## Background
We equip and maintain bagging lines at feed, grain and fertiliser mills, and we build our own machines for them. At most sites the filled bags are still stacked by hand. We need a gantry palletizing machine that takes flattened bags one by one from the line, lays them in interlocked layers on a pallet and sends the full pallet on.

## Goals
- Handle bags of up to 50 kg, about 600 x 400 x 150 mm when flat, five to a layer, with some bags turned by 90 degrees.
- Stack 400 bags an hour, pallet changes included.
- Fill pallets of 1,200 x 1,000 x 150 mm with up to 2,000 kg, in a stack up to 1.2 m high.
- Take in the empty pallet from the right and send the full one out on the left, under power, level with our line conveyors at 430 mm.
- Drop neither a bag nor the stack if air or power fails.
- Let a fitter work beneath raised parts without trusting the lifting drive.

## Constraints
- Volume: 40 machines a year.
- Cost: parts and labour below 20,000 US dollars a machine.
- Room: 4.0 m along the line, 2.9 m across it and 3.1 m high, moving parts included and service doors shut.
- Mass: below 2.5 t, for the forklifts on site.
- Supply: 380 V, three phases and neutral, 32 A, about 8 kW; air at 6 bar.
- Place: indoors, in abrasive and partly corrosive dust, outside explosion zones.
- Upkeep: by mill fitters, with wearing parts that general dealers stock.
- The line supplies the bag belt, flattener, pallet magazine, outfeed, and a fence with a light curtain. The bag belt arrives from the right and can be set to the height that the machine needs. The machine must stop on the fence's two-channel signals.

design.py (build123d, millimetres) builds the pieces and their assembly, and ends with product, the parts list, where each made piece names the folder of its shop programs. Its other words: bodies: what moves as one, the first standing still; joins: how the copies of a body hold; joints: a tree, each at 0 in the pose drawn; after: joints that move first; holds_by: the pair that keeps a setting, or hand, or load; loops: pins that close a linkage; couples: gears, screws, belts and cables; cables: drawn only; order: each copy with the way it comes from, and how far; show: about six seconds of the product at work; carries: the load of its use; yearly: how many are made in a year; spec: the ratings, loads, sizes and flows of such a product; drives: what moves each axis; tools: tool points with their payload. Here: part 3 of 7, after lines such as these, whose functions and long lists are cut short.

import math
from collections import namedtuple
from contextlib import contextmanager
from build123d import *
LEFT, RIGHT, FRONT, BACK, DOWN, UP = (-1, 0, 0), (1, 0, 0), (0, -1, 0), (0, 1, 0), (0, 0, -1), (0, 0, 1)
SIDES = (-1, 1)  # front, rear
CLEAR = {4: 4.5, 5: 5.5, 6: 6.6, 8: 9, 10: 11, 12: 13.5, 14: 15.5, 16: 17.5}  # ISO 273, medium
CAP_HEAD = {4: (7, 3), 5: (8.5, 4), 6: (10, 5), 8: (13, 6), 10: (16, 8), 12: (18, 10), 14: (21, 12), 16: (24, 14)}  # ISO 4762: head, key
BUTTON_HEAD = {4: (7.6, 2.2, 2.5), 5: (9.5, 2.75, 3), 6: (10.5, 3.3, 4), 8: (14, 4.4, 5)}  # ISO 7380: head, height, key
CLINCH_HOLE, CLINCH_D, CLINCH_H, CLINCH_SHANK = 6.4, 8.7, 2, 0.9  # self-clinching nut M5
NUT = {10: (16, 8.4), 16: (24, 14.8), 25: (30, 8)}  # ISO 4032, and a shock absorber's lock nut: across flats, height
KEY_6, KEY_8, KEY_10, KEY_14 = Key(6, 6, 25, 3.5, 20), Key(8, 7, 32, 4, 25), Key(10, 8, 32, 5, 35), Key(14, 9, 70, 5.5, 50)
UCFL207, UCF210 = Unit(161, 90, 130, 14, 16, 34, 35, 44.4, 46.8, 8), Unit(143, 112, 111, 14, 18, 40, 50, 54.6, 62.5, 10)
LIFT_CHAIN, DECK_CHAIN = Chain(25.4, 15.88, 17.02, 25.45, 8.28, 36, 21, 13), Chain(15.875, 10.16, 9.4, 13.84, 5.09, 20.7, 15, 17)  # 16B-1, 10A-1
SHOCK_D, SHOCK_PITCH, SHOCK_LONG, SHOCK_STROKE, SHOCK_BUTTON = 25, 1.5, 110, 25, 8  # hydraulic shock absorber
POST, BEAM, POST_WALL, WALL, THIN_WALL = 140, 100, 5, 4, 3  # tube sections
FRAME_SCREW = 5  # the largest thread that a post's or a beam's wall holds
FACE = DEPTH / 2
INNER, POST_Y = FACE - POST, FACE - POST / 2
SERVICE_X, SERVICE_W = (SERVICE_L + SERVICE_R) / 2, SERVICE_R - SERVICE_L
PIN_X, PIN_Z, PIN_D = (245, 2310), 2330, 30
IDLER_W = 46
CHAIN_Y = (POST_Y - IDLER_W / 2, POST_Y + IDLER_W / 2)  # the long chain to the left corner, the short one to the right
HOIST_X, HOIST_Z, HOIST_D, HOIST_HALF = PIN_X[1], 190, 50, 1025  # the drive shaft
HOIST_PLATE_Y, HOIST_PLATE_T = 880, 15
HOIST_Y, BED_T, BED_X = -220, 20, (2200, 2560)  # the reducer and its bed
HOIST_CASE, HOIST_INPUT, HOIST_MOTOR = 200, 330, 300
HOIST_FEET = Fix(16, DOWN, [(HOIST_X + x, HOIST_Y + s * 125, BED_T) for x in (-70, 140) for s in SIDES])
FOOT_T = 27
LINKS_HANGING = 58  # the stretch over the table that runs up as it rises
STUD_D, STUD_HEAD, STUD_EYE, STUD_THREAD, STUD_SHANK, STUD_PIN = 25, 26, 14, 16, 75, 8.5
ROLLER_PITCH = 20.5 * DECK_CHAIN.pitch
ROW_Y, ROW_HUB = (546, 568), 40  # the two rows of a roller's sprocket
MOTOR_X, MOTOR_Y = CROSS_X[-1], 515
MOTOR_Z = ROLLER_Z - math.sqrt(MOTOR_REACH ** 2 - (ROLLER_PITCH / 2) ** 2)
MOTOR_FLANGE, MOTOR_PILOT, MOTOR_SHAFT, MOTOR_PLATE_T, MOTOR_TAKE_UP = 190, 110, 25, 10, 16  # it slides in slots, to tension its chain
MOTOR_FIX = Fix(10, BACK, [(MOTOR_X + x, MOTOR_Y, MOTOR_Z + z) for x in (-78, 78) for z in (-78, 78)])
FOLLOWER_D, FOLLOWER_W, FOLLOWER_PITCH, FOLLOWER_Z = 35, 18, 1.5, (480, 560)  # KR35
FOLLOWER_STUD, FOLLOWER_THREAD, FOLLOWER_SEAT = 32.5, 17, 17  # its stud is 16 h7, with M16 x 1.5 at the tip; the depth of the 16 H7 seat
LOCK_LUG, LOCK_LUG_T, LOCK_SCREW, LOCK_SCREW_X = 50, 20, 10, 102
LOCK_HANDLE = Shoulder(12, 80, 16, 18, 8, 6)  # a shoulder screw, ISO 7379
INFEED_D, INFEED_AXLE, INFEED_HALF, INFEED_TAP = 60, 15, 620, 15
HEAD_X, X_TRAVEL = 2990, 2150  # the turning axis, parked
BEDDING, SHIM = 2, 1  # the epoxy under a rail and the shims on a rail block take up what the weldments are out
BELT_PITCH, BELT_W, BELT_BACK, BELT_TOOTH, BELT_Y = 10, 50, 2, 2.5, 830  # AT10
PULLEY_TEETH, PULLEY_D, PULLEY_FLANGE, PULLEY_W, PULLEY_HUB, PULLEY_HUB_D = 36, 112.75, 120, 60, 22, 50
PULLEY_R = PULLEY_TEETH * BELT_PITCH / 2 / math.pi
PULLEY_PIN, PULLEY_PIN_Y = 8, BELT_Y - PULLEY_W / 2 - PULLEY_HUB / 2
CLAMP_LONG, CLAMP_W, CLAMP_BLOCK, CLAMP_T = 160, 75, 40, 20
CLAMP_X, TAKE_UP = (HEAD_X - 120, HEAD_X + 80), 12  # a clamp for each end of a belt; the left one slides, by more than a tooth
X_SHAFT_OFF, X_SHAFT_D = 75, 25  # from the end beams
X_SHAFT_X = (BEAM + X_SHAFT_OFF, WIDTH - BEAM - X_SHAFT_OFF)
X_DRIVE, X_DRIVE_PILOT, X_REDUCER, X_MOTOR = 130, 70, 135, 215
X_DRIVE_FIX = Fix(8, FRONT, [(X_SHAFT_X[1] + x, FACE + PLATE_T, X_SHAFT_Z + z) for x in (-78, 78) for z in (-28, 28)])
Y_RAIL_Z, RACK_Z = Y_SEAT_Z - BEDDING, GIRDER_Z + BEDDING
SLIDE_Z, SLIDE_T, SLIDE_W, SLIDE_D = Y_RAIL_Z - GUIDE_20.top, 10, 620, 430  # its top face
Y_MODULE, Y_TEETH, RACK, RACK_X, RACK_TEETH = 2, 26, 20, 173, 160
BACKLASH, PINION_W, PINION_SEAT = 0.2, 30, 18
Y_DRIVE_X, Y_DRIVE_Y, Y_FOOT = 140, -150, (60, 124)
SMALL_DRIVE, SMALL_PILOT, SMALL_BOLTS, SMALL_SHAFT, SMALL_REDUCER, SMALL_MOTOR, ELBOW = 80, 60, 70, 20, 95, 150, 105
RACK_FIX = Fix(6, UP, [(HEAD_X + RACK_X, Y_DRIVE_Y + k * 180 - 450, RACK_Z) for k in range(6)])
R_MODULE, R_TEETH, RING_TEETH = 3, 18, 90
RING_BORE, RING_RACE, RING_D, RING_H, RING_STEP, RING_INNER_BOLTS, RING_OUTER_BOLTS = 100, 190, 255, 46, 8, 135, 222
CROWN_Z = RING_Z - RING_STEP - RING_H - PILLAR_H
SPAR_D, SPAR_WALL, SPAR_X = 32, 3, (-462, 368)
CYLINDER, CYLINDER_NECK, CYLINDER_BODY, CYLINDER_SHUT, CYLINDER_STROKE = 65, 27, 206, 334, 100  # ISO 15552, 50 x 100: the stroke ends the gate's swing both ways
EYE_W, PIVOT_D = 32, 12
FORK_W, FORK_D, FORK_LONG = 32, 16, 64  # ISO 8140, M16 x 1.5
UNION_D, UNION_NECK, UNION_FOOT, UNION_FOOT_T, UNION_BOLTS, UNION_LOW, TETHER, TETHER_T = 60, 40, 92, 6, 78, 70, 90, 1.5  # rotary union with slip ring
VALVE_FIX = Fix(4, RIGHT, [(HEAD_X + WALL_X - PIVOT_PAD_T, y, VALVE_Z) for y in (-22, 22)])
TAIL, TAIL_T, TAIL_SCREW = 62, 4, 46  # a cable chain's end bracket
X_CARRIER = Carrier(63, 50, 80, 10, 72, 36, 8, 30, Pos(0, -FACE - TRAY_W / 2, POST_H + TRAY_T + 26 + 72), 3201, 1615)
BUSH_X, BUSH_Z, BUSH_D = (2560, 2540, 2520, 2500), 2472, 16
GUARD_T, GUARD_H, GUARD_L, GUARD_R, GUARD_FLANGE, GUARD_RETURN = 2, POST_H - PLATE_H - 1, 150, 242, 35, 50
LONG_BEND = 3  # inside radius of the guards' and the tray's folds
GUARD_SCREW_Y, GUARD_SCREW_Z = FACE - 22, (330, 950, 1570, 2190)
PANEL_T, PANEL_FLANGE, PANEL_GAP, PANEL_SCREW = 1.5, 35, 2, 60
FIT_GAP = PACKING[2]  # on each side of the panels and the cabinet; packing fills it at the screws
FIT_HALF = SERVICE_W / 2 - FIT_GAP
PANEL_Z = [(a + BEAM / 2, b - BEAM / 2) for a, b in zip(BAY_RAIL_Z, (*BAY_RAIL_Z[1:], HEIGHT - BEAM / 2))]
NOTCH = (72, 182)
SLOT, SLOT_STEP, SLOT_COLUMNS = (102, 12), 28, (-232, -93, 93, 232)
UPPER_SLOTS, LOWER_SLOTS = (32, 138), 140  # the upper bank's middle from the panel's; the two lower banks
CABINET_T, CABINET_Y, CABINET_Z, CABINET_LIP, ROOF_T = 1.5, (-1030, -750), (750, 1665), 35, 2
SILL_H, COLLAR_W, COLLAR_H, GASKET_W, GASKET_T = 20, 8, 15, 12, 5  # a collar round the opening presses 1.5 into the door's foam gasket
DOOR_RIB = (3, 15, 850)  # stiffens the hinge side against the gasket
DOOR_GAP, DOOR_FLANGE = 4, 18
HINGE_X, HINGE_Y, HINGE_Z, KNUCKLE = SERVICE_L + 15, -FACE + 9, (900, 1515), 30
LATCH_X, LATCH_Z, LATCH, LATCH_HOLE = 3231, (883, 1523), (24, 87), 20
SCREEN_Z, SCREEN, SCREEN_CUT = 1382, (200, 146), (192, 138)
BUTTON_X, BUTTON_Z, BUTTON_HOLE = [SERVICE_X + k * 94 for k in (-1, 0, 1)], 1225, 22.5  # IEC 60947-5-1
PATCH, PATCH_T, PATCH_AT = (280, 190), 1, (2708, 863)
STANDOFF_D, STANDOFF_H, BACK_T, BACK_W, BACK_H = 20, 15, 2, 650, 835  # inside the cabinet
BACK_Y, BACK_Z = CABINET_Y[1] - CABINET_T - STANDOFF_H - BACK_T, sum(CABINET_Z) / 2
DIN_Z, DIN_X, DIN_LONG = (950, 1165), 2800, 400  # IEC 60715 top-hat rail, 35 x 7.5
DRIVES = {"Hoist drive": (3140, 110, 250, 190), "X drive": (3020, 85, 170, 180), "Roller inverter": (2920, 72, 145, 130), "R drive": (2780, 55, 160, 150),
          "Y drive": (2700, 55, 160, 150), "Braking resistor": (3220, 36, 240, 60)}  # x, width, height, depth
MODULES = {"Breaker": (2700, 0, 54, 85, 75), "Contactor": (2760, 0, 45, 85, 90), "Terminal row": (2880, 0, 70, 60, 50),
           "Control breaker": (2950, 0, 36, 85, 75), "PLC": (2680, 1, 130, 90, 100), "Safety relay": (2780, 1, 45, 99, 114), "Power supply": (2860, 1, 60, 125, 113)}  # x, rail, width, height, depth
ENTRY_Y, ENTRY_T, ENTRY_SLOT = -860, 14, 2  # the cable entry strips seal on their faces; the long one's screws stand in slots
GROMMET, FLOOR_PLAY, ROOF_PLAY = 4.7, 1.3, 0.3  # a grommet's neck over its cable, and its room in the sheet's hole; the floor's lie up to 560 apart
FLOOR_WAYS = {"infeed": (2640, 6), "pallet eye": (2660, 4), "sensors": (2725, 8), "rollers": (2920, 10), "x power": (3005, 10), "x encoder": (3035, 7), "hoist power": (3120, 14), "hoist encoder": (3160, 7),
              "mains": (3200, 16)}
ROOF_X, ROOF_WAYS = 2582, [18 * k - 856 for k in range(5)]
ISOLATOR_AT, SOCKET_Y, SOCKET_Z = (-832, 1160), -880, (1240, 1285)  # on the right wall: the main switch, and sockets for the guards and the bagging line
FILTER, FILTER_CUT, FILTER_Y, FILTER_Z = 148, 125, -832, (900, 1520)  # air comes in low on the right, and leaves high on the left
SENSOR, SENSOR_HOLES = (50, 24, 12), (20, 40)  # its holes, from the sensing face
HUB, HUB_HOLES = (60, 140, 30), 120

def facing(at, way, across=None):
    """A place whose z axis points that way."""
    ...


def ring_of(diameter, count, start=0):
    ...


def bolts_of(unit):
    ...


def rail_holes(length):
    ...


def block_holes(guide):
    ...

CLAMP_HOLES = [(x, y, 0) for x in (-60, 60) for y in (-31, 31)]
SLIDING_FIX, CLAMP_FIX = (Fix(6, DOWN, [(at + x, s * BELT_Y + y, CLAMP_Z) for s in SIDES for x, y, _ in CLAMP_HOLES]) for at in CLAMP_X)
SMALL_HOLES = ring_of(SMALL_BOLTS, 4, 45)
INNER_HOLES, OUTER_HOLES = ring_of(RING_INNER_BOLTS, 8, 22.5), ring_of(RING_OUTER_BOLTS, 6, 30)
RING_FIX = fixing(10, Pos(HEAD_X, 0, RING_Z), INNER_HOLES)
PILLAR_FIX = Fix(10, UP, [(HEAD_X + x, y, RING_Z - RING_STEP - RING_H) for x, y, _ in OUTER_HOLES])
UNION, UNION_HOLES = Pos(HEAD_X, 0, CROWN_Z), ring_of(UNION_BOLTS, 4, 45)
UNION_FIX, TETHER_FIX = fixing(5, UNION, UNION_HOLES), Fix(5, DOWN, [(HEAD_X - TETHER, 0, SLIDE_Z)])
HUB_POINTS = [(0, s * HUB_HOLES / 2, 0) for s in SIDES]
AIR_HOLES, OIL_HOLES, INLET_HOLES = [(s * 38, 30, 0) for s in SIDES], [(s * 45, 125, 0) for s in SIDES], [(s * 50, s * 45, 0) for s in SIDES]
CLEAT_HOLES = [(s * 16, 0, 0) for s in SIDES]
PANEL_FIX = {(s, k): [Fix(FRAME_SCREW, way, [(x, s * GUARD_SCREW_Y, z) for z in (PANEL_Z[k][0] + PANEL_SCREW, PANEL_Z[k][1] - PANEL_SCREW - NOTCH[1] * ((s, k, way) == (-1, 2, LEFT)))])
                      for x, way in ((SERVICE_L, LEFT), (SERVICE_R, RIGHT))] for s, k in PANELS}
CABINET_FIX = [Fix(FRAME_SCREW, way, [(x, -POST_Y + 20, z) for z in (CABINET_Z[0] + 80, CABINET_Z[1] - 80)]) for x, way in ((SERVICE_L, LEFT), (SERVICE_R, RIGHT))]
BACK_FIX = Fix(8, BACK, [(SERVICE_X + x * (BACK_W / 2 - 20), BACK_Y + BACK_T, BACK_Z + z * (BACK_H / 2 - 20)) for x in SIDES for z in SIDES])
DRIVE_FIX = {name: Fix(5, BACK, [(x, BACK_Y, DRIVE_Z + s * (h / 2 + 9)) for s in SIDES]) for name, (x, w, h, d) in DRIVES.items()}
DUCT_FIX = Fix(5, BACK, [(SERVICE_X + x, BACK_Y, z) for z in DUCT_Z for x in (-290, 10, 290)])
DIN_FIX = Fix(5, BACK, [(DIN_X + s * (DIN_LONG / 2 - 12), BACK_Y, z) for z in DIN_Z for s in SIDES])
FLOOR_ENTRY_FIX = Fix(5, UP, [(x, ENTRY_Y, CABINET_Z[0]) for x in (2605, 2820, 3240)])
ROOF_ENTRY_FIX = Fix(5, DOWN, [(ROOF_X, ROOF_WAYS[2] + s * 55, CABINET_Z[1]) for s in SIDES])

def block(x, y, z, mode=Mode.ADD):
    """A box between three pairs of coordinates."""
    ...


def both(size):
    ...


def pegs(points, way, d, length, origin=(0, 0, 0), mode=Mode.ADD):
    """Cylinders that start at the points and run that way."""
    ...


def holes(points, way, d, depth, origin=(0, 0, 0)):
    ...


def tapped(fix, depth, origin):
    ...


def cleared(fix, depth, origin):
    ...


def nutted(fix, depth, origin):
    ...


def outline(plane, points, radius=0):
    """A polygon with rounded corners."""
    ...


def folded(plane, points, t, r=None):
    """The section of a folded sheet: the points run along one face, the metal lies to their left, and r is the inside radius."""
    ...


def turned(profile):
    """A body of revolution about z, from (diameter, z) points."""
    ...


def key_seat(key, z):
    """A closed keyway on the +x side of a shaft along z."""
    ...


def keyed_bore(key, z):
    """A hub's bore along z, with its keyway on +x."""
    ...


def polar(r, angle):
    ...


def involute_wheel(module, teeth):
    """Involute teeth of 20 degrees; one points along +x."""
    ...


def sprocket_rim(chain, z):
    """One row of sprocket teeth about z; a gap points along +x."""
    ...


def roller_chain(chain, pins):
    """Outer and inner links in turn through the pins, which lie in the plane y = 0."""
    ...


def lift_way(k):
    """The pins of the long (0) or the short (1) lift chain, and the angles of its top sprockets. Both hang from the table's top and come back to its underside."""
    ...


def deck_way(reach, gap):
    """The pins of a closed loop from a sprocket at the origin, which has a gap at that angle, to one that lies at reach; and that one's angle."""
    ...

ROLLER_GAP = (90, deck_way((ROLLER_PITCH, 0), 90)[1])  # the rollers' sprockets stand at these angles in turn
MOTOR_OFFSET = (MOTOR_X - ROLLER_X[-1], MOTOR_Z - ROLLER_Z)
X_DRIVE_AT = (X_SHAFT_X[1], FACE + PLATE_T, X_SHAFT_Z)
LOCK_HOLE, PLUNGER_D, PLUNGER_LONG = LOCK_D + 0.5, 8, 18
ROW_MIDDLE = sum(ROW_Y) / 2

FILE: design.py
# ======== Guards, panels and cabinet

def guard(width, hand):
    """From the foot of the post's corner; it reaches along +x and its flanges point to +y. The foot is cut off at 45 degrees."""
    bend, screws = LONG_BEND + GUARD_T, [(0, FACE - GUARD_SCREW_Y, z) for z in GUARD_SCREW_Z]
    with BuildPart() as part:
        extrude(folded(Plane.XY.offset(bend), [(0, GUARD_FLANGE), (0, 0), (width, 0), (width, GUARD_RETURN)], GUARD_T, LONG_BEND), amount=GUARD_H - bend)
        extrude(outline(Plane.XZ, [(bend, 0), (width, 0), (width, width - bend), (width - bend, width - bend), (bend, bend)]), amount=GUARD_RETURN, dir=BACK, mode=Mode.SUBTRACT)
        holes(screws, RIGHT, CLEAR[FRAME_SCREW], GUARD_T)
        holes(screws, LEFT, 14, GUARD_T, (-width, 0, 0))  # the driver's way to the screws
        if hand < 0:
            mirror(about=Plane.YZ, mode=Mode.REPLACE)
    return part.part


def make_front_left_guard():
    return guard(GUARD_L, 1)


def make_rear_left_guard():
    return guard(GUARD_L, -1)


def make_front_right_guard():
    return guard(GUARD_R, -1)


def make_rear_right_guard():
    return guard(GUARD_R, 1)


def panel(storey, banks=(), shift=0, notch=False):
    """From the middle of its face, as it stands in front."""
    origin, half = (SERVICE_X, -FACE, sum(PANEL_Z[storey]) / 2), (PANEL_Z[storey][1] - PANEL_Z[storey][0]) / 2 - PANEL_GAP
    with BuildPart() as part:
        extrude(folded(Plane.XY, [(-FIT_HALF, PANEL_FLANGE), (-FIT_HALF, 0), (FIT_HALF, 0), (FIT_HALF, PANEL_FLANGE)], PANEL_T), amount=half, both=True)
        if banks:
            with BuildSketch(Plane.XZ):
                with Locations(*[(x + shift, z) for x in SLOT_COLUMNS for z in banks]):
                    with GridLocations(1, SLOT_STEP, 1, 5):
                        SlotOverall(*SLOT)
            extrude(amount=PANEL_T, dir=BACK, mode=Mode.SUBTRACT)
        if notch:
            block((-SERVICE_W / 2, NOTCH[0] - SERVICE_W / 2), (0, PANEL_FLANGE), (half - NOTCH[1], half), Mode.SUBTRACT)
        for fix in PANEL_FIX[(1, 1) if storey == 1 else (-1, storey)]:
            cleared(fix._replace(points=[(x, -abs(y), z) for x, y, z in fix.points]), FIT_GAP + PANEL_T, origin)
    return part.part


def make_upper_panel():
    return panel(2, UPPER_SLOTS[1:], UPPER_SLOTS[0], True)


def make_vent_panel():
    return panel(0, (-LOWER_SLOTS, LOWER_SLOTS))


def make_plain_panel():
    return panel(1)


CABINET_AT = (SERVICE_X, CABINET_Y[0], CABINET_Z[0])
CABINET_D, CABINET_H = CABINET_Y[1] - CABINET_Y[0], CABINET_Z[1] - CABINET_Z[0]
OPENING = (2 * (FIT_HALF - CABINET_LIP), CABINET_H - 2 * (ROOF_T + SILL_H))
ISOLATOR, *SOCKETS = (facing((SERVICE_X + FIT_HALF, y, z), RIGHT, BACK) for y, z in (ISOLATOR_AT, *((SOCKET_Y, z) for z in SOCKET_Z)))


def make_cabinet_shell():
    half = FIT_HALF
    with BuildPart() as part:
        extrude(folded(Plane.XY.offset(ROOF_T), [(half - CABINET_LIP, 0), (half, 0), (half, CABINET_D), (-half, CABINET_D), (-half, 0), (CABINET_LIP - half, 0)], CABINET_T), amount=CABINET_H - 2 * ROOF_T)
        for fix in CABINET_FIX:
            cleared(fix, FIT_GAP + CABINET_T, CABINET_AT)
        holes([ISOLATOR.position], LEFT, BUTTON_HOLE, CABINET_T, CABINET_AT)
        holes([place.position for place in SOCKETS], LEFT, LATCH_HOLE + 0.5, CABINET_T, CABINET_AT)
        for s, z in zip((1, -1), FILTER_Z):
            block((s * half, s * (half - CABINET_T)), [FILTER_Y - CABINET_Y[0] + y for y in both(FILTER_CUT)], [z - CABINET_Z[0] + u for u in both(FILTER_CUT)], Mode.SUBTRACT)
    return part.part


def cabinet_end(fix, ways, play):
    with BuildPart() as part:
        with BuildSketch():
            with Locations((0, CABINET_D / 2)):
                RectangleRounded(2 * FIT_HALF, CABINET_D, 2 * CABINET_T)
        extrude(amount=ROOF_T)
        holes([(x, y, CABINET_Z[0]) for x, y, _ in fix.points], UP, CLINCH_HOLE, ROOF_T, CABINET_AT)
        for x, y, d in ways:
            holes([(x, y, CABINET_Z[0])], UP, d + GROMMET + play, ROOF_T, CABINET_AT)
    return part.part


def make_cabinet_floor():
    return cabinet_end(FLOOR_ENTRY_FIX, [(x, ENTRY_Y, d) for x, d in FLOOR_WAYS.values()], FLOOR_PLAY)


def make_cabinet_roof():
    return cabinet_end(ROOF_ENTRY_FIX, [(ROOF_X, y, 10) for y in ROOF_WAYS], ROOF_PLAY)


def make_cabinet_sill():
    """It closes the lip above or below the opening."""
    with BuildPart() as part:
        block(both(OPENING[0]), (0, CABINET_T), both(SILL_H))
    return part.part


def make_collar_rail():
    with BuildPart() as part:
        block(both(OPENING[0] + 2 * COLLAR_W), (-COLLAR_H, 0), both(COLLAR_W))
    return part.part


def make_collar_stile():
    with BuildPart() as part:
        block(both(COLLAR_W), (-COLLAR_H, 0), both(OPENING[1]))
    return part.part


def make_door_rib():
    with BuildPart() as part:
        Box(*DOOR_RIB, align=(Align.CENTER, Align.MIN, Align.CENTER))
    return part.part


def make_standoff():
    with BuildPart() as part:
        pegs([(0, 0, 0)], UP, STANDOFF_D, STANDOFF_H)
        Hole(BACK_FIX.d / 2)
    return part.part


BACK_AT = (SERVICE_X, BACK_Y, BACK_Z)


def make_back_plate():
    with BuildPart() as part:
        with BuildSketch(Plane.XZ):
            RectangleRounded(BACK_W, BACK_H, 5)
        extrude(amount=BACK_T, dir=BACK)
        cleared(BACK_FIX, BACK_T, BACK_AT)
        for fix in (*DRIVE_FIX.values(), DUCT_FIX, DIN_FIX):
            nutted(fix, BACK_T, BACK_AT)
    return part.part


DOOR_AT = (SERVICE_X, -FACE, BACK_Z)

def make_door():
    """Flanged on three sides; the hinge side is flat, to swing past the post. Shut, its lower flange lies under the collar, so it cannot be lifted off."""
    half, high, bend, hinge = SERVICE_W / 2 - DOOR_GAP, CABINET_H / 2 - DOOR_GAP / 2, 2 * CABINET_T, HINGE_X - SERVICE_X
    with BuildPart() as part:
        extrude(folded(Plane.YZ.offset(hinge), [(DOOR_FLANGE, high), (0, high), (0, -high), (DOOR_FLANGE, -high)], CABINET_T), amount=half - bend - 2 - hinge)
        extrude(folded(Plane.XY, [(1 - half, 0), (half, 0), (half, DOOR_FLANGE)], CABINET_T), amount=high - bend - 2, both=True)
        block(both(SCREEN_CUT[0]), (0, CABINET_T), [SCREEN_Z - BACK_Z + z for z in both(SCREEN_CUT[1])], Mode.SUBTRACT)
        holes([(x, -FACE, BUTTON_Z) for x in BUTTON_X], BACK, BUTTON_HOLE, CABINET_T, DOOR_AT)
        holes([(LATCH_X, -FACE, z) for z in LATCH_Z], BACK, LATCH_HOLE + 0.5, CABINET_T, DOOR_AT)
    return part.part


def make_door_plate():
    with BuildPart() as part:
        with BuildSketch(Plane.XZ):
            RectangleRounded(*PATCH, 2)
        extrude(amount=PATCH_T)
    return part.part


# ======== Bought parts

def hex_socket(key, top, depth):
    with BuildSketch(Plane.XY.offset(top)) as socket:
        RegularPolygon(key / 2, 6, major_radius=False)
    extrude(socket.sketch, amount=-depth, mode=Mode.SUBTRACT)


def make_cap_screw(d, length):
    head, key = CAP_HEAD[d]
    with BuildPart() as part:
        turned([(0, -length), (d, -length), (d, 0), (head, 0), (head, d), (0, d)])
        hex_socket(key, d, 0.55 * d)
    return part.part


def make_shoulder_screw():
    """From the end of its shoulder."""
    d, length, thread, head, high, key = LOCK_HANDLE
    with BuildPart() as part:
        turned([(0, -thread), (LOCK_SCREW, -thread), (LOCK_SCREW, 0), (d, 0), (d, length), (head, length), (head, length + high), (0, length + high)])
        hex_socket(key, length + high, 0.6 * high)
    return part.part


def make_button_screw(d, length):
    head, high, key = BUTTON_HEAD[d]
    with BuildPart() as part:
        turned([(0, -length), (d, -length), (d, 0), (head, 0), (head, 0.2 * high), (0.8 * head, 0.65 * high), (0.5 * head, high), (0, high)])
        hex_socket(key, high, 0.6 * high)
    return part.part


def make_set_screw(d, length):
    with BuildPart() as part:
        turned([(0, -length), (0.65 * d, -length), (d, 0.17 * d - length), (d, 0), (0, 0)])
        hex_socket(d / 2, 0, 0.35 * d)
    return part.part


def make_nut(d):
    with BuildPart() as part:
        with BuildSketch():
            RegularPolygon(NUT[d][0] / 2, 6, major_radius=False)
            Circle(d / 2, mode=Mode.SUBTRACT)
        extrude(amount=NUT[d][1])
    return part.part


def make_washer(bore, outside, t):
    with BuildPart() as part:
        turned([(bore, 0), (outside, 0), (outside, t), (bore, t)])
    return part.part


def make_clinch_nut():
    with BuildPart() as part:
        turned([(5, -CLINCH_SHANK), (CLINCH_HOLE, -CLINCH_SHANK), (CLINCH_HOLE, 0), (CLINCH_D, 0), (CLINCH_D, CLINCH_H), (5, CLINCH_H)])
    return part.part


def make_key(key):
    """It lies in its keyway, on the +x side of a shaft along z."""
    with BuildPart() as part:
        with BuildSketch(Plane.YZ.offset(key.shaft / 2 - key.sunk)):
            SlotOverall(key.length, key.w, rotation=90)
        extrude(amount=key.h)
    return part.part


def make_circlip(clip):
    with BuildPart() as part:
        with BuildSketch():
            Circle(clip.outside / 2)
            with Locations((0, clip.outside / 2)):
                RectangleRounded(0.4 * clip.groove, 0.2 * clip.groove, 0.05 * clip.groove)
            Circle(clip.groove / 2, mode=Mode.SUBTRACT)
            with Locations((0, clip.outside / 2)):
                Rectangle(0.06 * clip.groove, clip.outside / 2, mode=Mode.SUBTRACT)
        extrude(amount=clip.t)
    return part.part


def make_spring_pin():
    with BuildPart() as part:
        Cylinder(PULLEY_PIN / 2, PULLEY_HUB_D)
        Hole(PULLEY_PIN / 2 - 1.5)
    return part.part


BUFFER_SCREW = 16


def make_buffer(d, h, stud):
    with BuildPart() as part:
        turned([(0, -BUFFER_SCREW), (stud, -BUFFER_SCREW), (stud, 0), (d, 0), (d, h - 2), (d - 4, h), (0, h)])
    return part.part


SHOCK_ROD = 8


def make_shock_absorber():
    """From its nose; it is threaded all along."""
    with BuildPart() as part:
        pegs([(0, 0, 0)], DOWN, SHOCK_D, SHOCK_LONG)
        holes([(0, 0, 0)], DOWN, SHOCK_ROD + 0.06, 2 * SHOCK_STROKE + 1)
    return part.part


def make_shock_plunger():
    with BuildPart() as part:
        pegs([(0, 0, -SHOCK_STROKE)], UP, SHOCK_ROD, 2 * SHOCK_STROKE)
        pegs([(0, 0, SHOCK_STROKE)], UP, SHOCK_D - 3, SHOCK_BUTTON)
    return part.part


def make_bedding(long, wide, d, points):
    """Epoxy that has set under a rail or the rack, from its top face."""
    with BuildPart() as part:
        block(both(long), both(wide), (-BEDDING, 0))
        holes(points, DOWN, CLEAR[d], BEDDING)
    return part.part


def make_bearing_housing(unit):
    """The flange's back is on z = 0; the insert's outer ring and its seals are drawn with it."""
    ear = (unit.length - unit.bolts) / 2
    with BuildPart() as part:
        with BuildSketch():
            if unit is UCF210:
                RectangleRounded(unit.length, unit.length, ear)
            else:
                slant = math.asin((unit.width / 2 - ear) / (unit.bolts / 2))
                hub, tip = polar(unit.width / 2, math.pi / 2 - slant), polar(ear, math.pi / 2 - slant) + Vector(unit.bolts / 2, 0)
                Polygon(*[(a * p.X, b * p.Y) for a, b, p in ((1, -1, tip), (1, 1, tip), (1, 1, hub), (-1, 1, hub), (-1, 1, tip), (-1, -1, tip), (-1, -1, hub), (1, -1, hub))], align=None)
                Circle(unit.width / 2)
                with Locations(*bolts_of(unit)):
                    Circle(ear)
        extrude(amount=unit.flange)
        with Locations((0, 0, unit.flange)):
            Cone(unit.width / 2 - 2, 0.45 * unit.width, unit.hub - unit.flange, align=(Align.CENTER, Align.CENTER, Align.MIN))
        holes([(0, 0, 0)], UP, unit.rim + 0.1, unit.hub)
        holes([(0, 0, unit.hub)], DOWN, 0.72 * unit.width, 2)
        holes(bolts_of(unit), UP, unit.bolt + 2, unit.flange)
    return part.part


def grub_z(unit):
    return unit.ring - unit.grub / 2 - 1.2


def make_bearing_ring(unit):
    with BuildPart() as part:
        turned([(unit.bore + 1, 2), (unit.rim, 2), (unit.rim, unit.ring), (unit.bore + 1, unit.ring), (unit.bore, unit.ring - 0.5), (unit.bore, 2.5)])
        holes([(0, 0, grub_z(unit))], BACK, unit.grub, unit.rim)
    return part.part


def rail_section(guide, play):
    w, n, h = guide.w / 2 + play, guide.waist / 2 + play, guide.h
    half = [(w, -play), (w, 0.45 * h), (n, 0.58 * h), (n, 0.68 * h), (w, 0.8 * h), (w, h + play)]
    return outline(Plane.YZ, half + [(-y, z) for y, z in half[::-1]])


def make_profile_rail(guide, length):
    with BuildPart() as part:
        extrude(rail_section(guide, 0), amount=length / 2, both=True)
        holes(rail_holes(length), UP, guide.screw + 1, guide.h)
        holes(rail_holes(length), DOWN, guide.head, guide.sink, (0, 0, -guide.h))
    return part.part


def make_rail_block(guide):
    with BuildPart() as part:
        block(both(guide.long - 26), both(guide.wide), (guide.gap, guide.top))
        block(both(guide.long), both(guide.wide - 1.5), (guide.gap, guide.top - 1.5))  # end caps and wipers
        extrude(rail_section(guide, 0.1), amount=guide.long / 2, both=True, mode=Mode.SUBTRACT)
        holes(block_holes(guide), DOWN, guide.screw, guide.deep)
    return part.part


LIFT_HUB, DECK_HUB, DRIVE_HUB_W, IDLER_RACE = 78, 60, 2 * (POST_Y - HOIST_PLATE_Y - UCF210.ring), 38


def make_drive_sprocket():
    with BuildPart() as part:
        Cylinder(LIFT_HUB / 2, DRIVE_HUB_W)
        for y in CHAIN_Y:
            sprocket_rim(LIFT_CHAIN, y - POST_Y)
        keyed_bore(KEY_14, both(DRIVE_HUB_W))
        holes([(0, 0, 0)], BACK, 10, LIFT_HUB)
    return part.part


def make_idler_sprocket():
    with BuildPart() as part:
        Cylinder(LIFT_HUB / 2, IDLER_W - 2)
        sprocket_rim(LIFT_CHAIN, 0)
        Hole(IDLER_RACE / 2 + 0.05)
    return part.part


def make_idler_race():
    with BuildPart() as part:
        turned([(PIN_D, -IDLER_W / 2), (IDLER_RACE + 8, -IDLER_W / 2), (IDLER_RACE + 8, 0.9 - IDLER_W / 2), (IDLER_RACE, 0.9 - IDLER_W / 2),
                (IDLER_RACE, IDLER_W / 2 - 0.9), (IDLER_RACE + 8, IDLER_W / 2 - 0.9), (IDLER_RACE + 8, IDLER_W / 2), (PIN_D, IDLER_W / 2)])
    return part.part


def deck_sprocket(rows, key):
    with BuildPart() as part:
        Cylinder(DECK_HUB / 2, ROW_HUB)
        for y in rows:
            sprocket_rim(DECK_CHAIN, y - ROW_MIDDLE)
        keyed_bore(key, both(ROW_HUB))
        holes([(0, 0, 0)], BACK, 6, DECK_HUB)
    return part.part


def make_roller_sprocket():
    return deck_sprocket(ROW_Y, KEY_10)


def make_motor_sprocket():
    return deck_sprocket(ROW_Y[1:], KEY_8)


def make_long_lift_chain():
    return roller_chain(LIFT_CHAIN, lift_way(0)[0][LINKS_HANGING:])  # link by link where its course never changes; the stretches at the table stand among the cables


def make_short_lift_chain():
    return roller_chain(LIFT_CHAIN, lift_way(1)[0][LINKS_HANGING:])


def make_roller_loop():
    return roller_chain(DECK_CHAIN, deck_way((ROLLER_PITCH, 0), ROLLER_GAP[0])[0])


def make_motor_loop():
    return roller_chain(DECK_CHAIN, deck_way(MOTOR_OFFSET, ROLLER_GAP[1])[0])


def make_cam_follower():
    with BuildPart() as part:
        turned([(0, -FOLLOWER_STUD), (STUD_THREAD, -FOLLOWER_STUD), (STUD_THREAD, 0), (26, 0), (26, 1), (FOLLOWER_D, 1), (FOLLOWER_D, FOLLOWER_W + 1), (0, FOLLOWER_W + 1)])
        hex_socket(6, FOLLOWER_W + 1, 5)
    return part.part


def tooth_ring(r, count, start, wide, depth, inner):
    """Corner points of trapezoid belt teeth that point inward from radius r."""
    return [polar(r - depth * deep, start + k * 2 * math.pi / PULLEY_TEETH + side * width / 2 / PULLEY_R)
            for k in range(count) for side, width, deep in ((-1, wide, 0), (-1, inner, 1), (1, inner, 1), (1, wide, 0))]


def make_pulley():
    """Its hub points along +z."""
    with BuildPart() as part:
        extrude(outline(Plane.XY, [(p.X, p.Y) for p in tooth_ring(PULLEY_D / 2, PULLEY_TEETH, math.pi / PULLEY_TEETH, 8, BELT_TOOTH + 0.3, 5.8)]), amount=PULLEY_W / 2 - 2, both=True)
        pegs([(0, 0, z) for z in (-PULLEY_W / 2, PULLEY_W / 2 - 2)], UP, PULLEY_FLANGE, 2)
        pegs([(0, 0, PULLEY_W / 2)], UP, PULLEY_HUB_D, PULLEY_HUB)
        Hole(X_SHAFT_D / 2 + 0.01)
        holes([(PULLEY_HUB_D / 2, 0, BELT_Y - PULLEY_PIN_Y)], LEFT, PULLEY_PIN, PULLEY_HUB_D)
    return part.part


def belt_teeth(start, count, z, depth, wide=7, narrow=4.6):
    return [(start + (k + 0.5) * BELT_PITCH + side * width / 2, z + depth * deep) for k in range(count) for side, width, deep in ((-1, wide, 0), (-1, narrow, 1), (1, narrow, 1), (1, wide, 0))]


def make_timing_belt():
    # From the return shaft's axis. It is cut from a roll, and its ends lie in the two clamps; it is drawn endless
    span, r = X_SHAFT_X[1] - X_SHAFT_X[0], PULLEY_D / 2 + 0.05
    upper = belt_teeth(0, span // BELT_PITCH, r, -BELT_TOOTH)[::-1]
    left = [(p.X, p.Y) for p in tooth_ring(r, PULLEY_TEETH // 2, math.pi / 2 + math.pi / PULLEY_TEETH, 7, BELT_TOOTH, 4.6)]
    with BuildPart() as part:
        with BuildSketch() as back:
            with Locations((span / 2, 0)):
                SlotCenterToCenter(span, PULLEY_D + 2 * BELT_BACK)
        teeth = Wire.make_polygon([*upper, *left, *[(span - x, -z) for x, z in upper + left]])
        extrude(Plane.XZ.offset(-BELT_W / 2) * Face(back.face().outer_wire(), [teeth]), amount=BELT_W, dir=FRONT, clean=False)
    return part.part


def make_belt_clamp():
    """From the belt's root line; its ribs stand between the belt's teeth, and its cheeks beside the belt."""
    with BuildPart() as part:
        block(both(CLAMP_LONG), both(CLAMP_W), (-CLAMP_T, 0))
        block(both(CLAMP_LONG), both(CLAMP_W), (0, BELT_BACK - 0.05))
        top = belt_teeth((X_SHAFT_X[0] - CLAMP_X[0]) % BELT_PITCH - CLAMP_LONG / 2 - BELT_PITCH, CLAMP_LONG // BELT_PITCH + 1, 0.05, -BELT_TOOTH - 0.2, 7.1, 4.6)
        extrude(outline(Plane.XZ, [*top, (top[-1][0], 5), (top[0][0], 5)]), amount=BELT_W / 2 + 0.5, both=True, mode=Mode.SUBTRACT)
        holes(CLAMP_HOLES, DOWN, CLAMP_FIX.d, CLAMP_T + BELT_BACK, (0, 0, -BELT_BACK))
    return part.part


def make_rack():
    """Along y, from a tooth gap in its middle, on its back."""
    step, pitch_line, slope = math.pi * Y_MODULE, RACK - Y_MODULE, math.tan(math.radians(20))
    teeth = [((k + 0.5 - RACK_TEETH / 2) * step + side * (step / 4 - rise * slope), pitch_line + rise)
             for k in range(RACK_TEETH) for side, rise in ((-1, -1.25 * Y_MODULE), (-1, Y_MODULE), (1, Y_MODULE), (1, -1.25 * Y_MODULE))]
    with BuildPart() as part:
        extrude(outline(Plane.YZ, [(teeth[0][0], 0), *teeth, (teeth[-1][0], 0)]), amount=RACK / 2, both=True)
        tapped(RACK_FIX, 12, RACK_AT)
    return part.part


RACK_AT = (HEAD_X + RACK_X, Y_DRIVE_Y, RACK_Z)
RACK_HOLES = [Vector(p) - Vector(RACK_AT) for p in RACK_FIX.points]
RING_TAP = 32


def make_slewing_inner_ring():
    """From its top face."""
    with BuildPart() as part:
        turned([(RING_BORE, 0), (RING_RACE, 0), (RING_RACE, -20), (RING_RACE + 10, -27), (RING_RACE, -34), (RING_RACE, -RING_H), (RING_BORE, -RING_H)])
        holes(INNER_HOLES, DOWN, RING_FIX.d, RING_TAP)
    return part.part


def make_slewing_outer_ring():
    foot, race = -RING_STEP - RING_H, RING_RACE + 0.2
    with BuildPart() as part:
        pegs([(0, 0, foot)], UP, RING_D, RING_H)
        revolve(outline(Plane.XZ, [(0, 0), (race / 2, 0), (race / 2, -20), (race / 2 + 5, -27), (race / 2, -34), (race / 2, foot), (0, foot)]), Axis.Z, mode=Mode.SUBTRACT)
        holes(OUTER_HOLES, UP, PILLAR_FIX.d, RING_TAP, (0, 0, -foot))
        gear = Face(involute_wheel(R_MODULE, RING_TEETH).face().outer_wire(), [Wire.make_circle(RING_D / 2 - 2)])
        extrude(Pos(0, 0, -RING_STEP) * Rot(0, 0, 90) * gear, amount=PINION_W, dir=DOWN)
    return part.part


def square(plane, size, length, corner=0.12):
    with BuildSketch(plane) as section:
        Rectangle(size, size)
        chamfer(section.vertices(), corner * size)
    extrude(section.sketch, amount=length)


PLUG = 22  # how far a motor's plugs stand out


def plug_points(size, length):
    """Where the power lead and the encoder lead leave a servo motor."""
    return [(size / 2 + PLUG, 0, f * length) for f in (0.55, 0.86)]


def make_servo_motor(size, length, plugs=2):
    """From its flange along +z: flange, ribbed stator, brake and encoder cap, with keyed plugs on +x."""
    with BuildPart() as part:
        square(Plane.XY, size, 0.08 * length, 0.05)
        square(Plane.XY, size, 0.76 * length, 0.18)
        with BuildSketch(Plane.XY.offset(0.12 * length)):
            with PolarLocations(size / 2, 4, 90, 270):
                with GridLocations(1, 0.14 * size, 1, 4):
                    Rectangle(0.06 * size, 0.05 * size)
        extrude(amount=0.3 * length, mode=Mode.SUBTRACT)
        pegs([(0, 0, 0.76 * length)], UP, 0.94 * size, 0.24 * length)
        fillet(part.edges().group_by(Axis.Z)[-1], 0.06 * size)
        for point, d in zip(plug_points(size, length)[:plugs], (26, 18)):
            pegs([point], LEFT, d, PLUG + 0.1 * size)
    return part.part


SMALL_BORE, SMALL_TAP = 30, 12


def small_face():
    """The output end of an 80 mm planetary reducer: pilot of 60, four M6 on a circle of 70."""
    pegs([(0, 0, 0)], DOWN, SMALL_PILOT, 3)
    holes([(0, 0, -3)], UP, 25.1, SMALL_BORE + 3)
    holes(SMALL_HOLES, UP, 6, SMALL_TAP)


def make_y_reducer():
    with BuildPart() as part:
        pegs([(0, 0, 0)], UP, SMALL_DRIVE, SMALL_REDUCER)
        square(Plane.XY.offset(SMALL_REDUCER - 35), SMALL_DRIVE, 35, 0.05)
        small_face()
    return part.part


ELBOW_OUT = 75


def make_r_reducer():
    with BuildPart() as part:
        pegs([(0, 0, 0)], UP, SMALL_DRIVE, ELBOW)
        square(Plane((0, -SMALL_DRIVE / 2, ELBOW), z_dir=BACK, x_dir=RIGHT), SMALL_DRIVE, ELBOW_OUT + SMALL_DRIVE / 2, 0.05)
        small_face()
    return part.part


SMALL_END = PINION_SEAT + PINION_W
SMALL_KEY_Z = -PINION_SEAT - PINION_W / 2


def make_small_output():
    with BuildPart() as part:
        turned([(0, SMALL_BORE - 0.1), (25, SMALL_BORE - 0.1), (25, -PINION_SEAT), (SMALL_SHAFT - 0.02, -PINION_SEAT), (SMALL_SHAFT - 0.02, 1 - SMALL_END), (SMALL_SHAFT - 1, 0.5 - SMALL_END), (0, 0.5 - SMALL_END)])
        key_seat(KEY_6, SMALL_KEY_Z)
        holes([(0, 0, -SMALL_END)], UP, 6, 18)
    return part.part


X_SLEEVE, X_SLEEVE_LONG, X_FOOT_T = 45, 70, 12
X_FOOT_HOLES = [(x - X_DRIVE_AT[0], X_DRIVE_AT[2] - z, 0) for x, _, z in X_DRIVE_FIX.points]


def make_x_reducer():
    with BuildPart() as part:
        with BuildSketch():
            RectangleRounded(186, 82, 10)
        extrude(amount=X_FOOT_T)
        pegs([(0, 0, 0)], UP, 115, X_REDUCER)
        square(Plane.XY.offset(X_REDUCER - 45), X_DRIVE, 45, 0.05)
        pegs([(0, 0, 0)], DOWN, X_DRIVE_PILOT, 5)
        holes([(0, 0, -5)], UP, X_SLEEVE + 0.1, X_SLEEVE_LONG + 5.1)
        holes([(0, 0, X_SLEEVE_LONG - 10.1)], UP, X_SLEEVE + 20.1, 10.2)
        holes(X_FOOT_HOLES, UP, CLEAR[X_DRIVE_FIX.d], X_FOOT_T)
    return part.part


def make_x_output():
    with BuildPart() as part:
        pegs([(0, 0, 0)], UP, X_SLEEVE, X_SLEEVE_LONG)
        pegs([(0, 0, X_SLEEVE_LONG - 10)], UP, X_SLEEVE + 20, 10)  # the planet carrier
        keyed_bore(KEY_8, (0, X_SLEEVE_LONG - 10))
    return part.part


HOIST_SLEEVE, HOIST_DROP, HOIST_SERVO = 75, 30, 180


def make_hoist_reducer():
    """From its hollow shaft, which runs along y; the motor stands on +x."""
    foot = BED_T - HOIST_Z
    with BuildPart() as part:
        extrude(outline(Plane.XZ, [(-108, foot + 5), (190, foot + 5), (190, 70), (60, 108), (-108, 108)], 25), amount=HOIST_CASE / 2 - 8, both=True)
        pegs([(0, -HOIST_CASE / 2, 0)], BACK, 160, HOIST_CASE)
        block((-100, 170), both(HOIST_CASE + 100), (foot, foot + FOOT_T))
        pegs([(180, 0, -HOIST_DROP)], RIGHT, 160, HOIST_INPUT - 180)
        square(Plane.YZ.offset(HOIST_INPUT - 25).shift_origin((HOIST_INPUT - 25, 0, -HOIST_DROP)), HOIST_SERVO, 25, 0.05)
        pegs([(-40, 0, 108)], UP, 22, 8)  # oil filler and breather
        holes([(0, -HOIST_CASE / 2, 0)], BACK, HOIST_SLEEVE + 0.1, HOIST_CASE)
        cleared(HOIST_FEET, FOOT_T, (HOIST_X, HOIST_Y, HOIST_Z))
    return part.part


def make_hoist_output():
    with BuildPart() as part:
        half = HOIST_CASE / 2 + 0.1
        turned([(0, -half - 5), (HOIST_SLEEVE + 10, -half - 5), (HOIST_SLEEVE + 10, -half), (HOIST_SLEEVE, -half), (HOIST_SLEEVE, half), (HOIST_SLEEVE + 10, half), (HOIST_SLEEVE + 10, half + 5), (0, half + 5)])
        keyed_bore(KEY_14, (-half - 5, half + 5))
    return part.part


MOTOR_FOOT, MOTOR_LONG, MOTOR_BOX = 12, 400, (125, 0, 250)
MOTOR_SEAT = ROW_MIDDLE - ROW_HUB / 2 - MOTOR_Y


def make_roller_gearmotor():
    """From its flange along +z: gear case, motor, terminal box, and the cowl over fan and brake."""
    with BuildPart() as part:
        with BuildSketch():
            RectangleRounded(MOTOR_FLANGE, MOTOR_FLANGE, 15)
        extrude(amount=MOTOR_FOOT)
        turned([(0, -4), (MOTOR_PILOT, -4), (MOTOR_PILOT, 0), (165, 0), (165, 100), (150, 125), (150, 290), (166, 290), (166, MOTOR_LONG - 20), (130, MOTOR_LONG), (0, MOTOR_LONG)])
        block((60, MOTOR_BOX[0]), both(80), (MOTOR_BOX[2] - 55, MOTOR_BOX[2] + 35))
        holes([(0, 0, -4)], UP, 32.1, 44)
        holes([(x - MOTOR_X, z - MOTOR_Z, 0) for x, _, z in MOTOR_FIX.points], UP, CLEAR[MOTOR_FIX.d], MOTOR_FOOT)
    return part.part


def make_roller_motor_shaft():
    with BuildPart() as part:
        turned([(0, -39.9), (32, -39.9), (32, MOTOR_SEAT), (MOTOR_SHAFT - 0.02, MOTOR_SEAT), (MOTOR_SHAFT - 0.02, MOTOR_SEAT + ROW_HUB - 1), (MOTOR_SHAFT - 2, MOTOR_SEAT + ROW_HUB), (0, MOTOR_SEAT + ROW_HUB)])
        key_seat(KEY_8, ROW_MIDDLE - MOTOR_Y)
    return part.part


def make_infeed_roller():
    """The tube with its two bearing caps."""
    end, wall, cap = INFEED_HALF - 15, 2, 25
    with BuildPart() as part:
        turned([(INFEED_D, -end), (INFEED_D, end), *[(d, s * z) for s in (1, -1) for d, z in [(INFEED_AXLE + 0.1, end), (INFEED_AXLE + 0.1, end - cap), (INFEED_D - 2 * wall, end - cap)][::s]]])
    return part.part


def make_infeed_axle():
    """With a collar and a tapped hole at each end."""
    with BuildPart() as part:
        Cylinder(INFEED_AXLE / 2, 2 * INFEED_HALF)
        for s in SIDES:
            pegs([(0, 0, s * INFEED_HALF)], (0, 0, -s), INFEED_AXLE + 5, 14.8)
            holes([(0, 0, s * INFEED_HALF)], (0, 0, -s), 8, INFEED_TAP)
    return part.part


def make_spring_plunger():
    """From the tip of its nose, which is pressed in by half its stroke."""
    with BuildPart() as part:
        turned([(0, 0), (2, 0), (4, 1), (PLUNGER_D, 1), (PLUNGER_D, PLUNGER_LONG + 1), (0, PLUNGER_LONG + 1)])
        hex_socket(4, PLUNGER_LONG + 1, 3)
    return part.part


CYLINDER_PORTS = [(CYLINDER / 2 + 14, 0, z) for z in (CYLINDER_NECK + 18, CYLINDER_NECK + CYLINDER_BODY - 18)]
REEDS = [(CYLINDER / 2 + 1, y, CYLINDER_NECK + 50 + z) for y, z in ((-12, 0), (12, CYLINDER_STROKE))]


def make_cylinder_barrel():
    """From its rear eye along +z, with push-in flow controls and a reed switch for each end on +x."""
    front = CYLINDER_NECK + CYLINDER_BODY
    with BuildPart() as part:
        pegs([(-EYE_W / 2, 0, 0)], RIGHT, 24, EYE_W)
        block(both(EYE_W), both(24), (0, CYLINDER_NECK))
        square(Plane.XY.offset(CYLINDER_NECK), CYLINDER - 4, CYLINDER_BODY, 0.16)
        for z in (CYLINDER_NECK, front - 33):
            square(Plane.XY.offset(z), CYLINDER, 33, 0.06)
        pegs([(0, 0, front)], UP, 40, 27)
        pegs(CYLINDER_PORTS, LEFT, 15, 16)
        for d, long in ((12, 24), (7, 29)):  # the rod end's check valve, and the button of its hand vent
            pegs([(CYLINDER / 2 + 7, 0, CYLINDER_PORTS[1][2])], UP, d, long)
        for x, y, z in REEDS:
            block((0, x + 3), (y - 4, y + 4), (z, z + 20))
        holes([(0, 0, front + 27)], DOWN, 20.1, CYLINDER_BODY - 12)
        holes([(-EYE_W / 2, 0, 0)], RIGHT, PIVOT_D, EYE_W)
    return part.part


def make_cylinder_rod():
    """From the pin of its fork."""
    with BuildPart() as part:
        pegs([(0, 0, -FORK_LONG)], DOWN, 20, 175)
        block(both(FORK_W), both(FORK_W), (-FORK_LONG, 19))
        block(both(FORK_D), both(FORK_W), (-FORK_LONG / 2, 19), Mode.SUBTRACT)
        holes([(-FORK_W / 2, 0, 0)], RIGHT, FORK_D, FORK_W)
    return part.part


def cheeks(c, near, far):
    """The side plates of a cable chain link: inner ones with pegs round the pin at x = 0, outer ones with eyes round the pin at x = pitch."""
    half, relief = c.height / 2, c.height / 2 * math.sin(2 * math.asin(c.pitch / 2 / c.radius)) + 1
    for s in SIDES:
        for wanted, at, other, y, span in ((near, 0, c.pitch, c.width / 2 - c.cheek, (0, c.pitch - relief)), (far, c.pitch, 0, c.width / 2 - c.cheek / 2, (relief, c.pitch))):
            if not wanted:
                continue
            with BuildSketch(Plane.XZ.offset(-s * y)) as plate:
                with Locations((sum(span) / 2, 0)):
                    Rectangle(span[1] - span[0], c.height)
                with Locations((at, 0)):
                    Circle(half)
                    if at:
                        Circle(c.height / 8 + 0.15, mode=Mode.SUBTRACT)
                with Locations((other, 0)):
                    Circle(half + 0.4, mode=Mode.SUBTRACT)
            extrude(plate.sketch, amount=c.cheek / 2 - (0 if at else 0.2), dir=(0, s, 0))
        if near:
            pegs([(0, s * (c.width / 2 - c.cheek), 0)], (0, s, 0), c.height / 4, c.cheek)


def cross_bars(c):
    """Two bars tie the side plates together."""
    for s in SIDES:
        block([c.pitch / 2 + x for x in both(0.17 * c.pitch)], both(c.width), (s * c.height / 2, s * (c.height / 2 - 3)))


def make_carrier_link(c):
    with BuildPart() as part:
        cheeks(c, True, True)
        cross_bars(c)
    return part.part


def make_carrier_end(c, fixed):
    """From its pin; the tail lies along +x and is screwed down."""
    foot = -c.height / 2 - 1
    with BuildPart() as plates:
        cheeks(c, fixed, not fixed)
    with BuildPart() as part:
        add(plates.part if fixed else plates.part.moved(Pos(c.pitch, 0, 0) * Rot(0, 0, 180)))
        block((c.height / 2 + 2, TAIL), both(c.width), (foot, foot + TAIL_T))
        holes([(TAIL_SCREW, s * (c.width / 2 - c.cheek - 8), foot) for s in SIDES], UP, CLEAR[5], TAIL_T)
    return part.part


def make_pin_caps():
    """The two caps that lock a link on its neighbour's pegs."""
    with BuildPart() as part:
        for s in SIDES:
            pegs([(0, s * X_CARRIER.width / 2, 0)], (0, s, 0), 18, 1.5)
    return part.part


def make_tube_plug():
    """Its four ribs grip the bore of a gate's tube."""
    bore, head, deep = SPAR_D - 2 * SPAR_WALL, 4, 13
    with BuildPart() as part:
        turned([(0, 0), (bore - 5.6, 0), (bore - 5.6, -deep), (bore - 2.4, -deep), (bore - 2.4, 0), (SPAR_D, 0), (SPAR_D, head), (0, head)])
        fillet(part.faces().sort_by(Axis.Z)[-1].edges(), 1.6)
        for k in range(1, 5):
            turned([(bore - 3, -3 * k), (bore + 0.08, -3 * k), (bore + 0.08, 1 - 3 * k), (bore - 3, 1 - 3 * k)])
    return part.part


def make_cable_bush():
    """Its barb snaps behind the beam's wall."""
    barb = POST_WALL + 0.4
    with BuildPart() as part:
        turned([(BUSH_D - 3, -2), (BUSH_D + 3, -2), (BUSH_D + 3, 0), (BUSH_D - 0.2, 0), (BUSH_D - 0.2, barb), (BUSH_D + 1, barb), (BUSH_D - 1, barb + 5), (BUSH_D - 3, barb + 5)])
    return part.part


def make_sensor():
    """From its sensing face, which looks along +x."""
    with BuildPart() as part:
        block((-SENSOR[0], 0), both(SENSOR[1]), (0, SENSOR[2]))
        chamfer(part.edges().filter_by(Axis.X).group_by(Axis.Z)[-1], 1.5)
        holes([(-x, 0, 0) for x in SENSOR_HOLES], UP, CLEAR[4], SENSOR[2])
    return part.part


def make_sensor_hub():
    with BuildPart() as part:
        block(both(HUB[0]), both(HUB[1]), (0, 6))
        block(both(HUB[0]), both(HUB_HOLES - 20), (0, HUB[2] - 8))
        with Locations((0, 0, HUB[2] - 4)):
            with GridLocations(28, 32, 2, 3):
                Cylinder(7.5, 8)  # keyed M12 sockets
        holes(HUB_POINTS, UP, CLEAR[4], 6)
    return part.part


def make_cable_cleat():
    with BuildPart() as part:
        block(both(46), both(20), (0, 20))
        holes([(0, -10, 10)], BACK, 10.2, 20)
        holes(CLEAT_HOLES, UP, CLEAR[4], 20)
    return part.part


AIR_OFF = 36
AIR_OUTLET, DUMP_COIL, PRESSURE_SWITCH = (76, 0, AIR_OFF), (45, -70, AIR_OFF), (45, 0, AIR_OFF + 52)


def make_air_unit():
    """From its bracket: lockable inlet valve, regulator with its knob, filter bowl, dump valve and pressure switch; y points up."""
    with BuildPart() as part:
        block(both(96), (15, 45), (0, 3))
        block(both(56), (-25, 25), (0, AIR_OFF + 28))
        pegs([(0, -25, AIR_OFF)], FRONT, 50, 105)
        pegs([(0, -130, AIR_OFF)], FRONT, 14, 18)
        block((28, 62), (-25, 22), (AIR_OFF - 22, AIR_OFF + 22))  # dump valve
        pegs([DUMP_COIL], BACK, 24, 45)
        pegs([PRESSURE_SWITCH], DOWN, 24, 30)
        pegs([AIR_OUTLET], LEFT, 18, 14)
        pegs([(-28, 0, AIR_OFF)], LEFT, 12, 30)  # the plug for the works' air line, reached through the panel's notch
        pegs([(0, 0, AIR_OFF + 28)], UP, 30, 45)
        pegs([(0, 25, AIR_OFF)], BACK, 46, 42)
        fillet(part.edges().group_by(Axis.Y)[-1], 5)
        holes(AIR_HOLES, UP, CLEAR[5], 3)
    return part.part

OIL_PLUG, OIL_PLUG_LONG = (-60, 50, 50), 20


def make_oil_pump():
    """With its filler cap on top and an M12 plug at its side."""
    with BuildPart() as part:
        block(both(120), (0, 140), (0, 3))
        block(both(120), (-110, 105), (0, 110))
        fillet(part.edges().filter_by(Axis.Y).group_by(Axis.Z)[-1], 12)
        pegs([(0, 105, 70)], BACK, 36, 14)
        pegs([OIL_PLUG], LEFT, 14, OIL_PLUG_LONG)
        holes(OIL_HOLES, UP, CLEAR[5], 3)
    return part.part


def make_mains_inlet():
    """IEC 60309, five poles, 32 A; it opens downward."""
    with BuildPart() as part:
        block(both(120), both(120), (0, 4))
        block(both(80), both(120), (0, 75))
        pegs([(0, -60, 55)], FRONT, 66, 50)
        holes([(0, -110, 55)], BACK, 58, 45)
        pegs([(x, -65, 55 + z) for x, z, _ in ring_of(30, 5, 90)], FRONT, 6, 35)
        holes(INLET_HOLES, UP, CLEAR[5], 4)
    return part.part


VALVE = (130, 36, 28)


def make_air_valve():
    with BuildPart() as part:
        block(both(VALVE[0] - 50), both(VALVE[1]), (0, VALVE[2]))
        block((0, VALVE[0] / 2), both(VALVE[1] - 12), (2, VALVE[2] - 2))  # the coil
        pegs([(x, VALVE[1] / 2, VALVE[2] / 2) for x in (-30, 0, 30)], BACK, 14, 16)
        pegs([(x, -VALVE[1] / 2, VALVE[2] / 2) for x in (-30, -12, 12, 30)], FRONT, 12, 14)
        holes([(y, 0, 0) for _, y, _ in VALVE_FIX.points], UP, CLEAR[4], VALVE[2])
    return part.part


UNION_H, UNION_OUTLET, UNION_INLET = SLIDE_Z - CROWN_Z, 45, 16


def make_union_rotor():
    """From its foot; the air leaves on -x and the bus on -y."""
    with BuildPart() as part:
        pegs([(0, 0, 0)], UP, UNION_FOOT, UNION_FOOT_T)
        pegs([(0, 0, 0)], UP, UNION_NECK, UNION_H - 20)
        for way in (LEFT, FRONT):
            pegs([(0, 0, UNION_OUTLET)], way, 16, UNION_D / 2)
        holes(UNION_HOLES, UP, CLEAR[UNION_FIX.d], UNION_FOOT_T)
    return part.part


def make_union_stator():
    """From the rotor's foot. Air and bus come in on top, and a springy tether keeps it from turning."""
    with BuildPart() as part:
        pegs([(0, 0, UNION_LOW)], UP, UNION_D, UNION_H - UNION_LOW)
        block((-TETHER - 8, 0), both(20), (UNION_H, UNION_H + TETHER_T))
        pegs([(0, y, UNION_H) for y in (0, 20)], UP, 16, UNION_INLET)
        holes([(0, 0, 0)], UP, UNION_NECK + 0.1, UNION_H - 19.9)
        holes([(-TETHER, 0, UNION_H)], UP, CLEAR[TETHER_FIX.d], TETHER_T)
    return part.part


def make_drive_unit(name):
    """From the back plate, along -y: a case with cooling fins, a display, and two mounting tabs."""
    _, w, h, d = DRIVES[name]
    with BuildPart() as part:
        block(both(w), (-d, 0), both(h))
        block(both(min(w, 50)), (-3, 0), both(h + 36))
        with Locations(*[(s * w / 2, -d * f, 0) for s in SIDES for f in (0.1, 0.18, 0.26, 0.34)]):
            Box(8, 0.04 * d, 0.8 * h, mode=Mode.SUBTRACT)
        block(both(0.6 * w), (-d, 1.5 - d), (0.28 * h, 0.42 * h), Mode.SUBTRACT)
        block(both(0.4 * w), (-d - 10, -d), (-0.42 * h, 0.1 * h))
        holes([(0, 0, s * (h / 2 + 9)) for s in SIDES], FRONT, CLEAR[5], 3)
    return part.part


DIN_H, DIN_W = 7.5, 35


def make_din_rail():
    half = [(12.5, -1), (12.5, -DIN_H), (DIN_W / 2, -DIN_H), (DIN_W / 2, 1 - DIN_H), (13.5, 1 - DIN_H), (13.5, 0)]
    with BuildPart() as part:
        extrude(outline(Plane.YZ, [(y, z) for z, y in half] + [(y, -z) for z, y in half[::-1]]), amount=DIN_LONG / 2, both=True)
        holes([(s * (DIN_LONG / 2 - 12), 0, 0) for s in SIDES], FRONT, CLEAR[5], 1)
    return part.part


def make_din_module(name):
    """From the back plate, along -y; its foot snaps over the rail."""
    _, _, w, h, d = MODULES[name]
    with BuildPart() as part:
        block(both(w), (-0.75 * d, -3), both(h))
        block(both(w), (-d, -3), both(45))
        block(both(w), (-DIN_H, 0), both(DIN_W - 1.2), Mode.SUBTRACT)
        block(both(w), (-DIN_H, 1.1 - DIN_H), both(DIN_W + 0.2), Mode.SUBTRACT)
        with Locations(*[facing((0, -0.75 * d, s * (h / 2 - 5)), FRONT, RIGHT) for s in SIDES]):
            with GridLocations(w / max(w // 15, 3), 1, max(w // 15, 3), 1):
                Cylinder(2.5, 8, mode=Mode.SUBTRACT)  # terminal screws
    return part.part
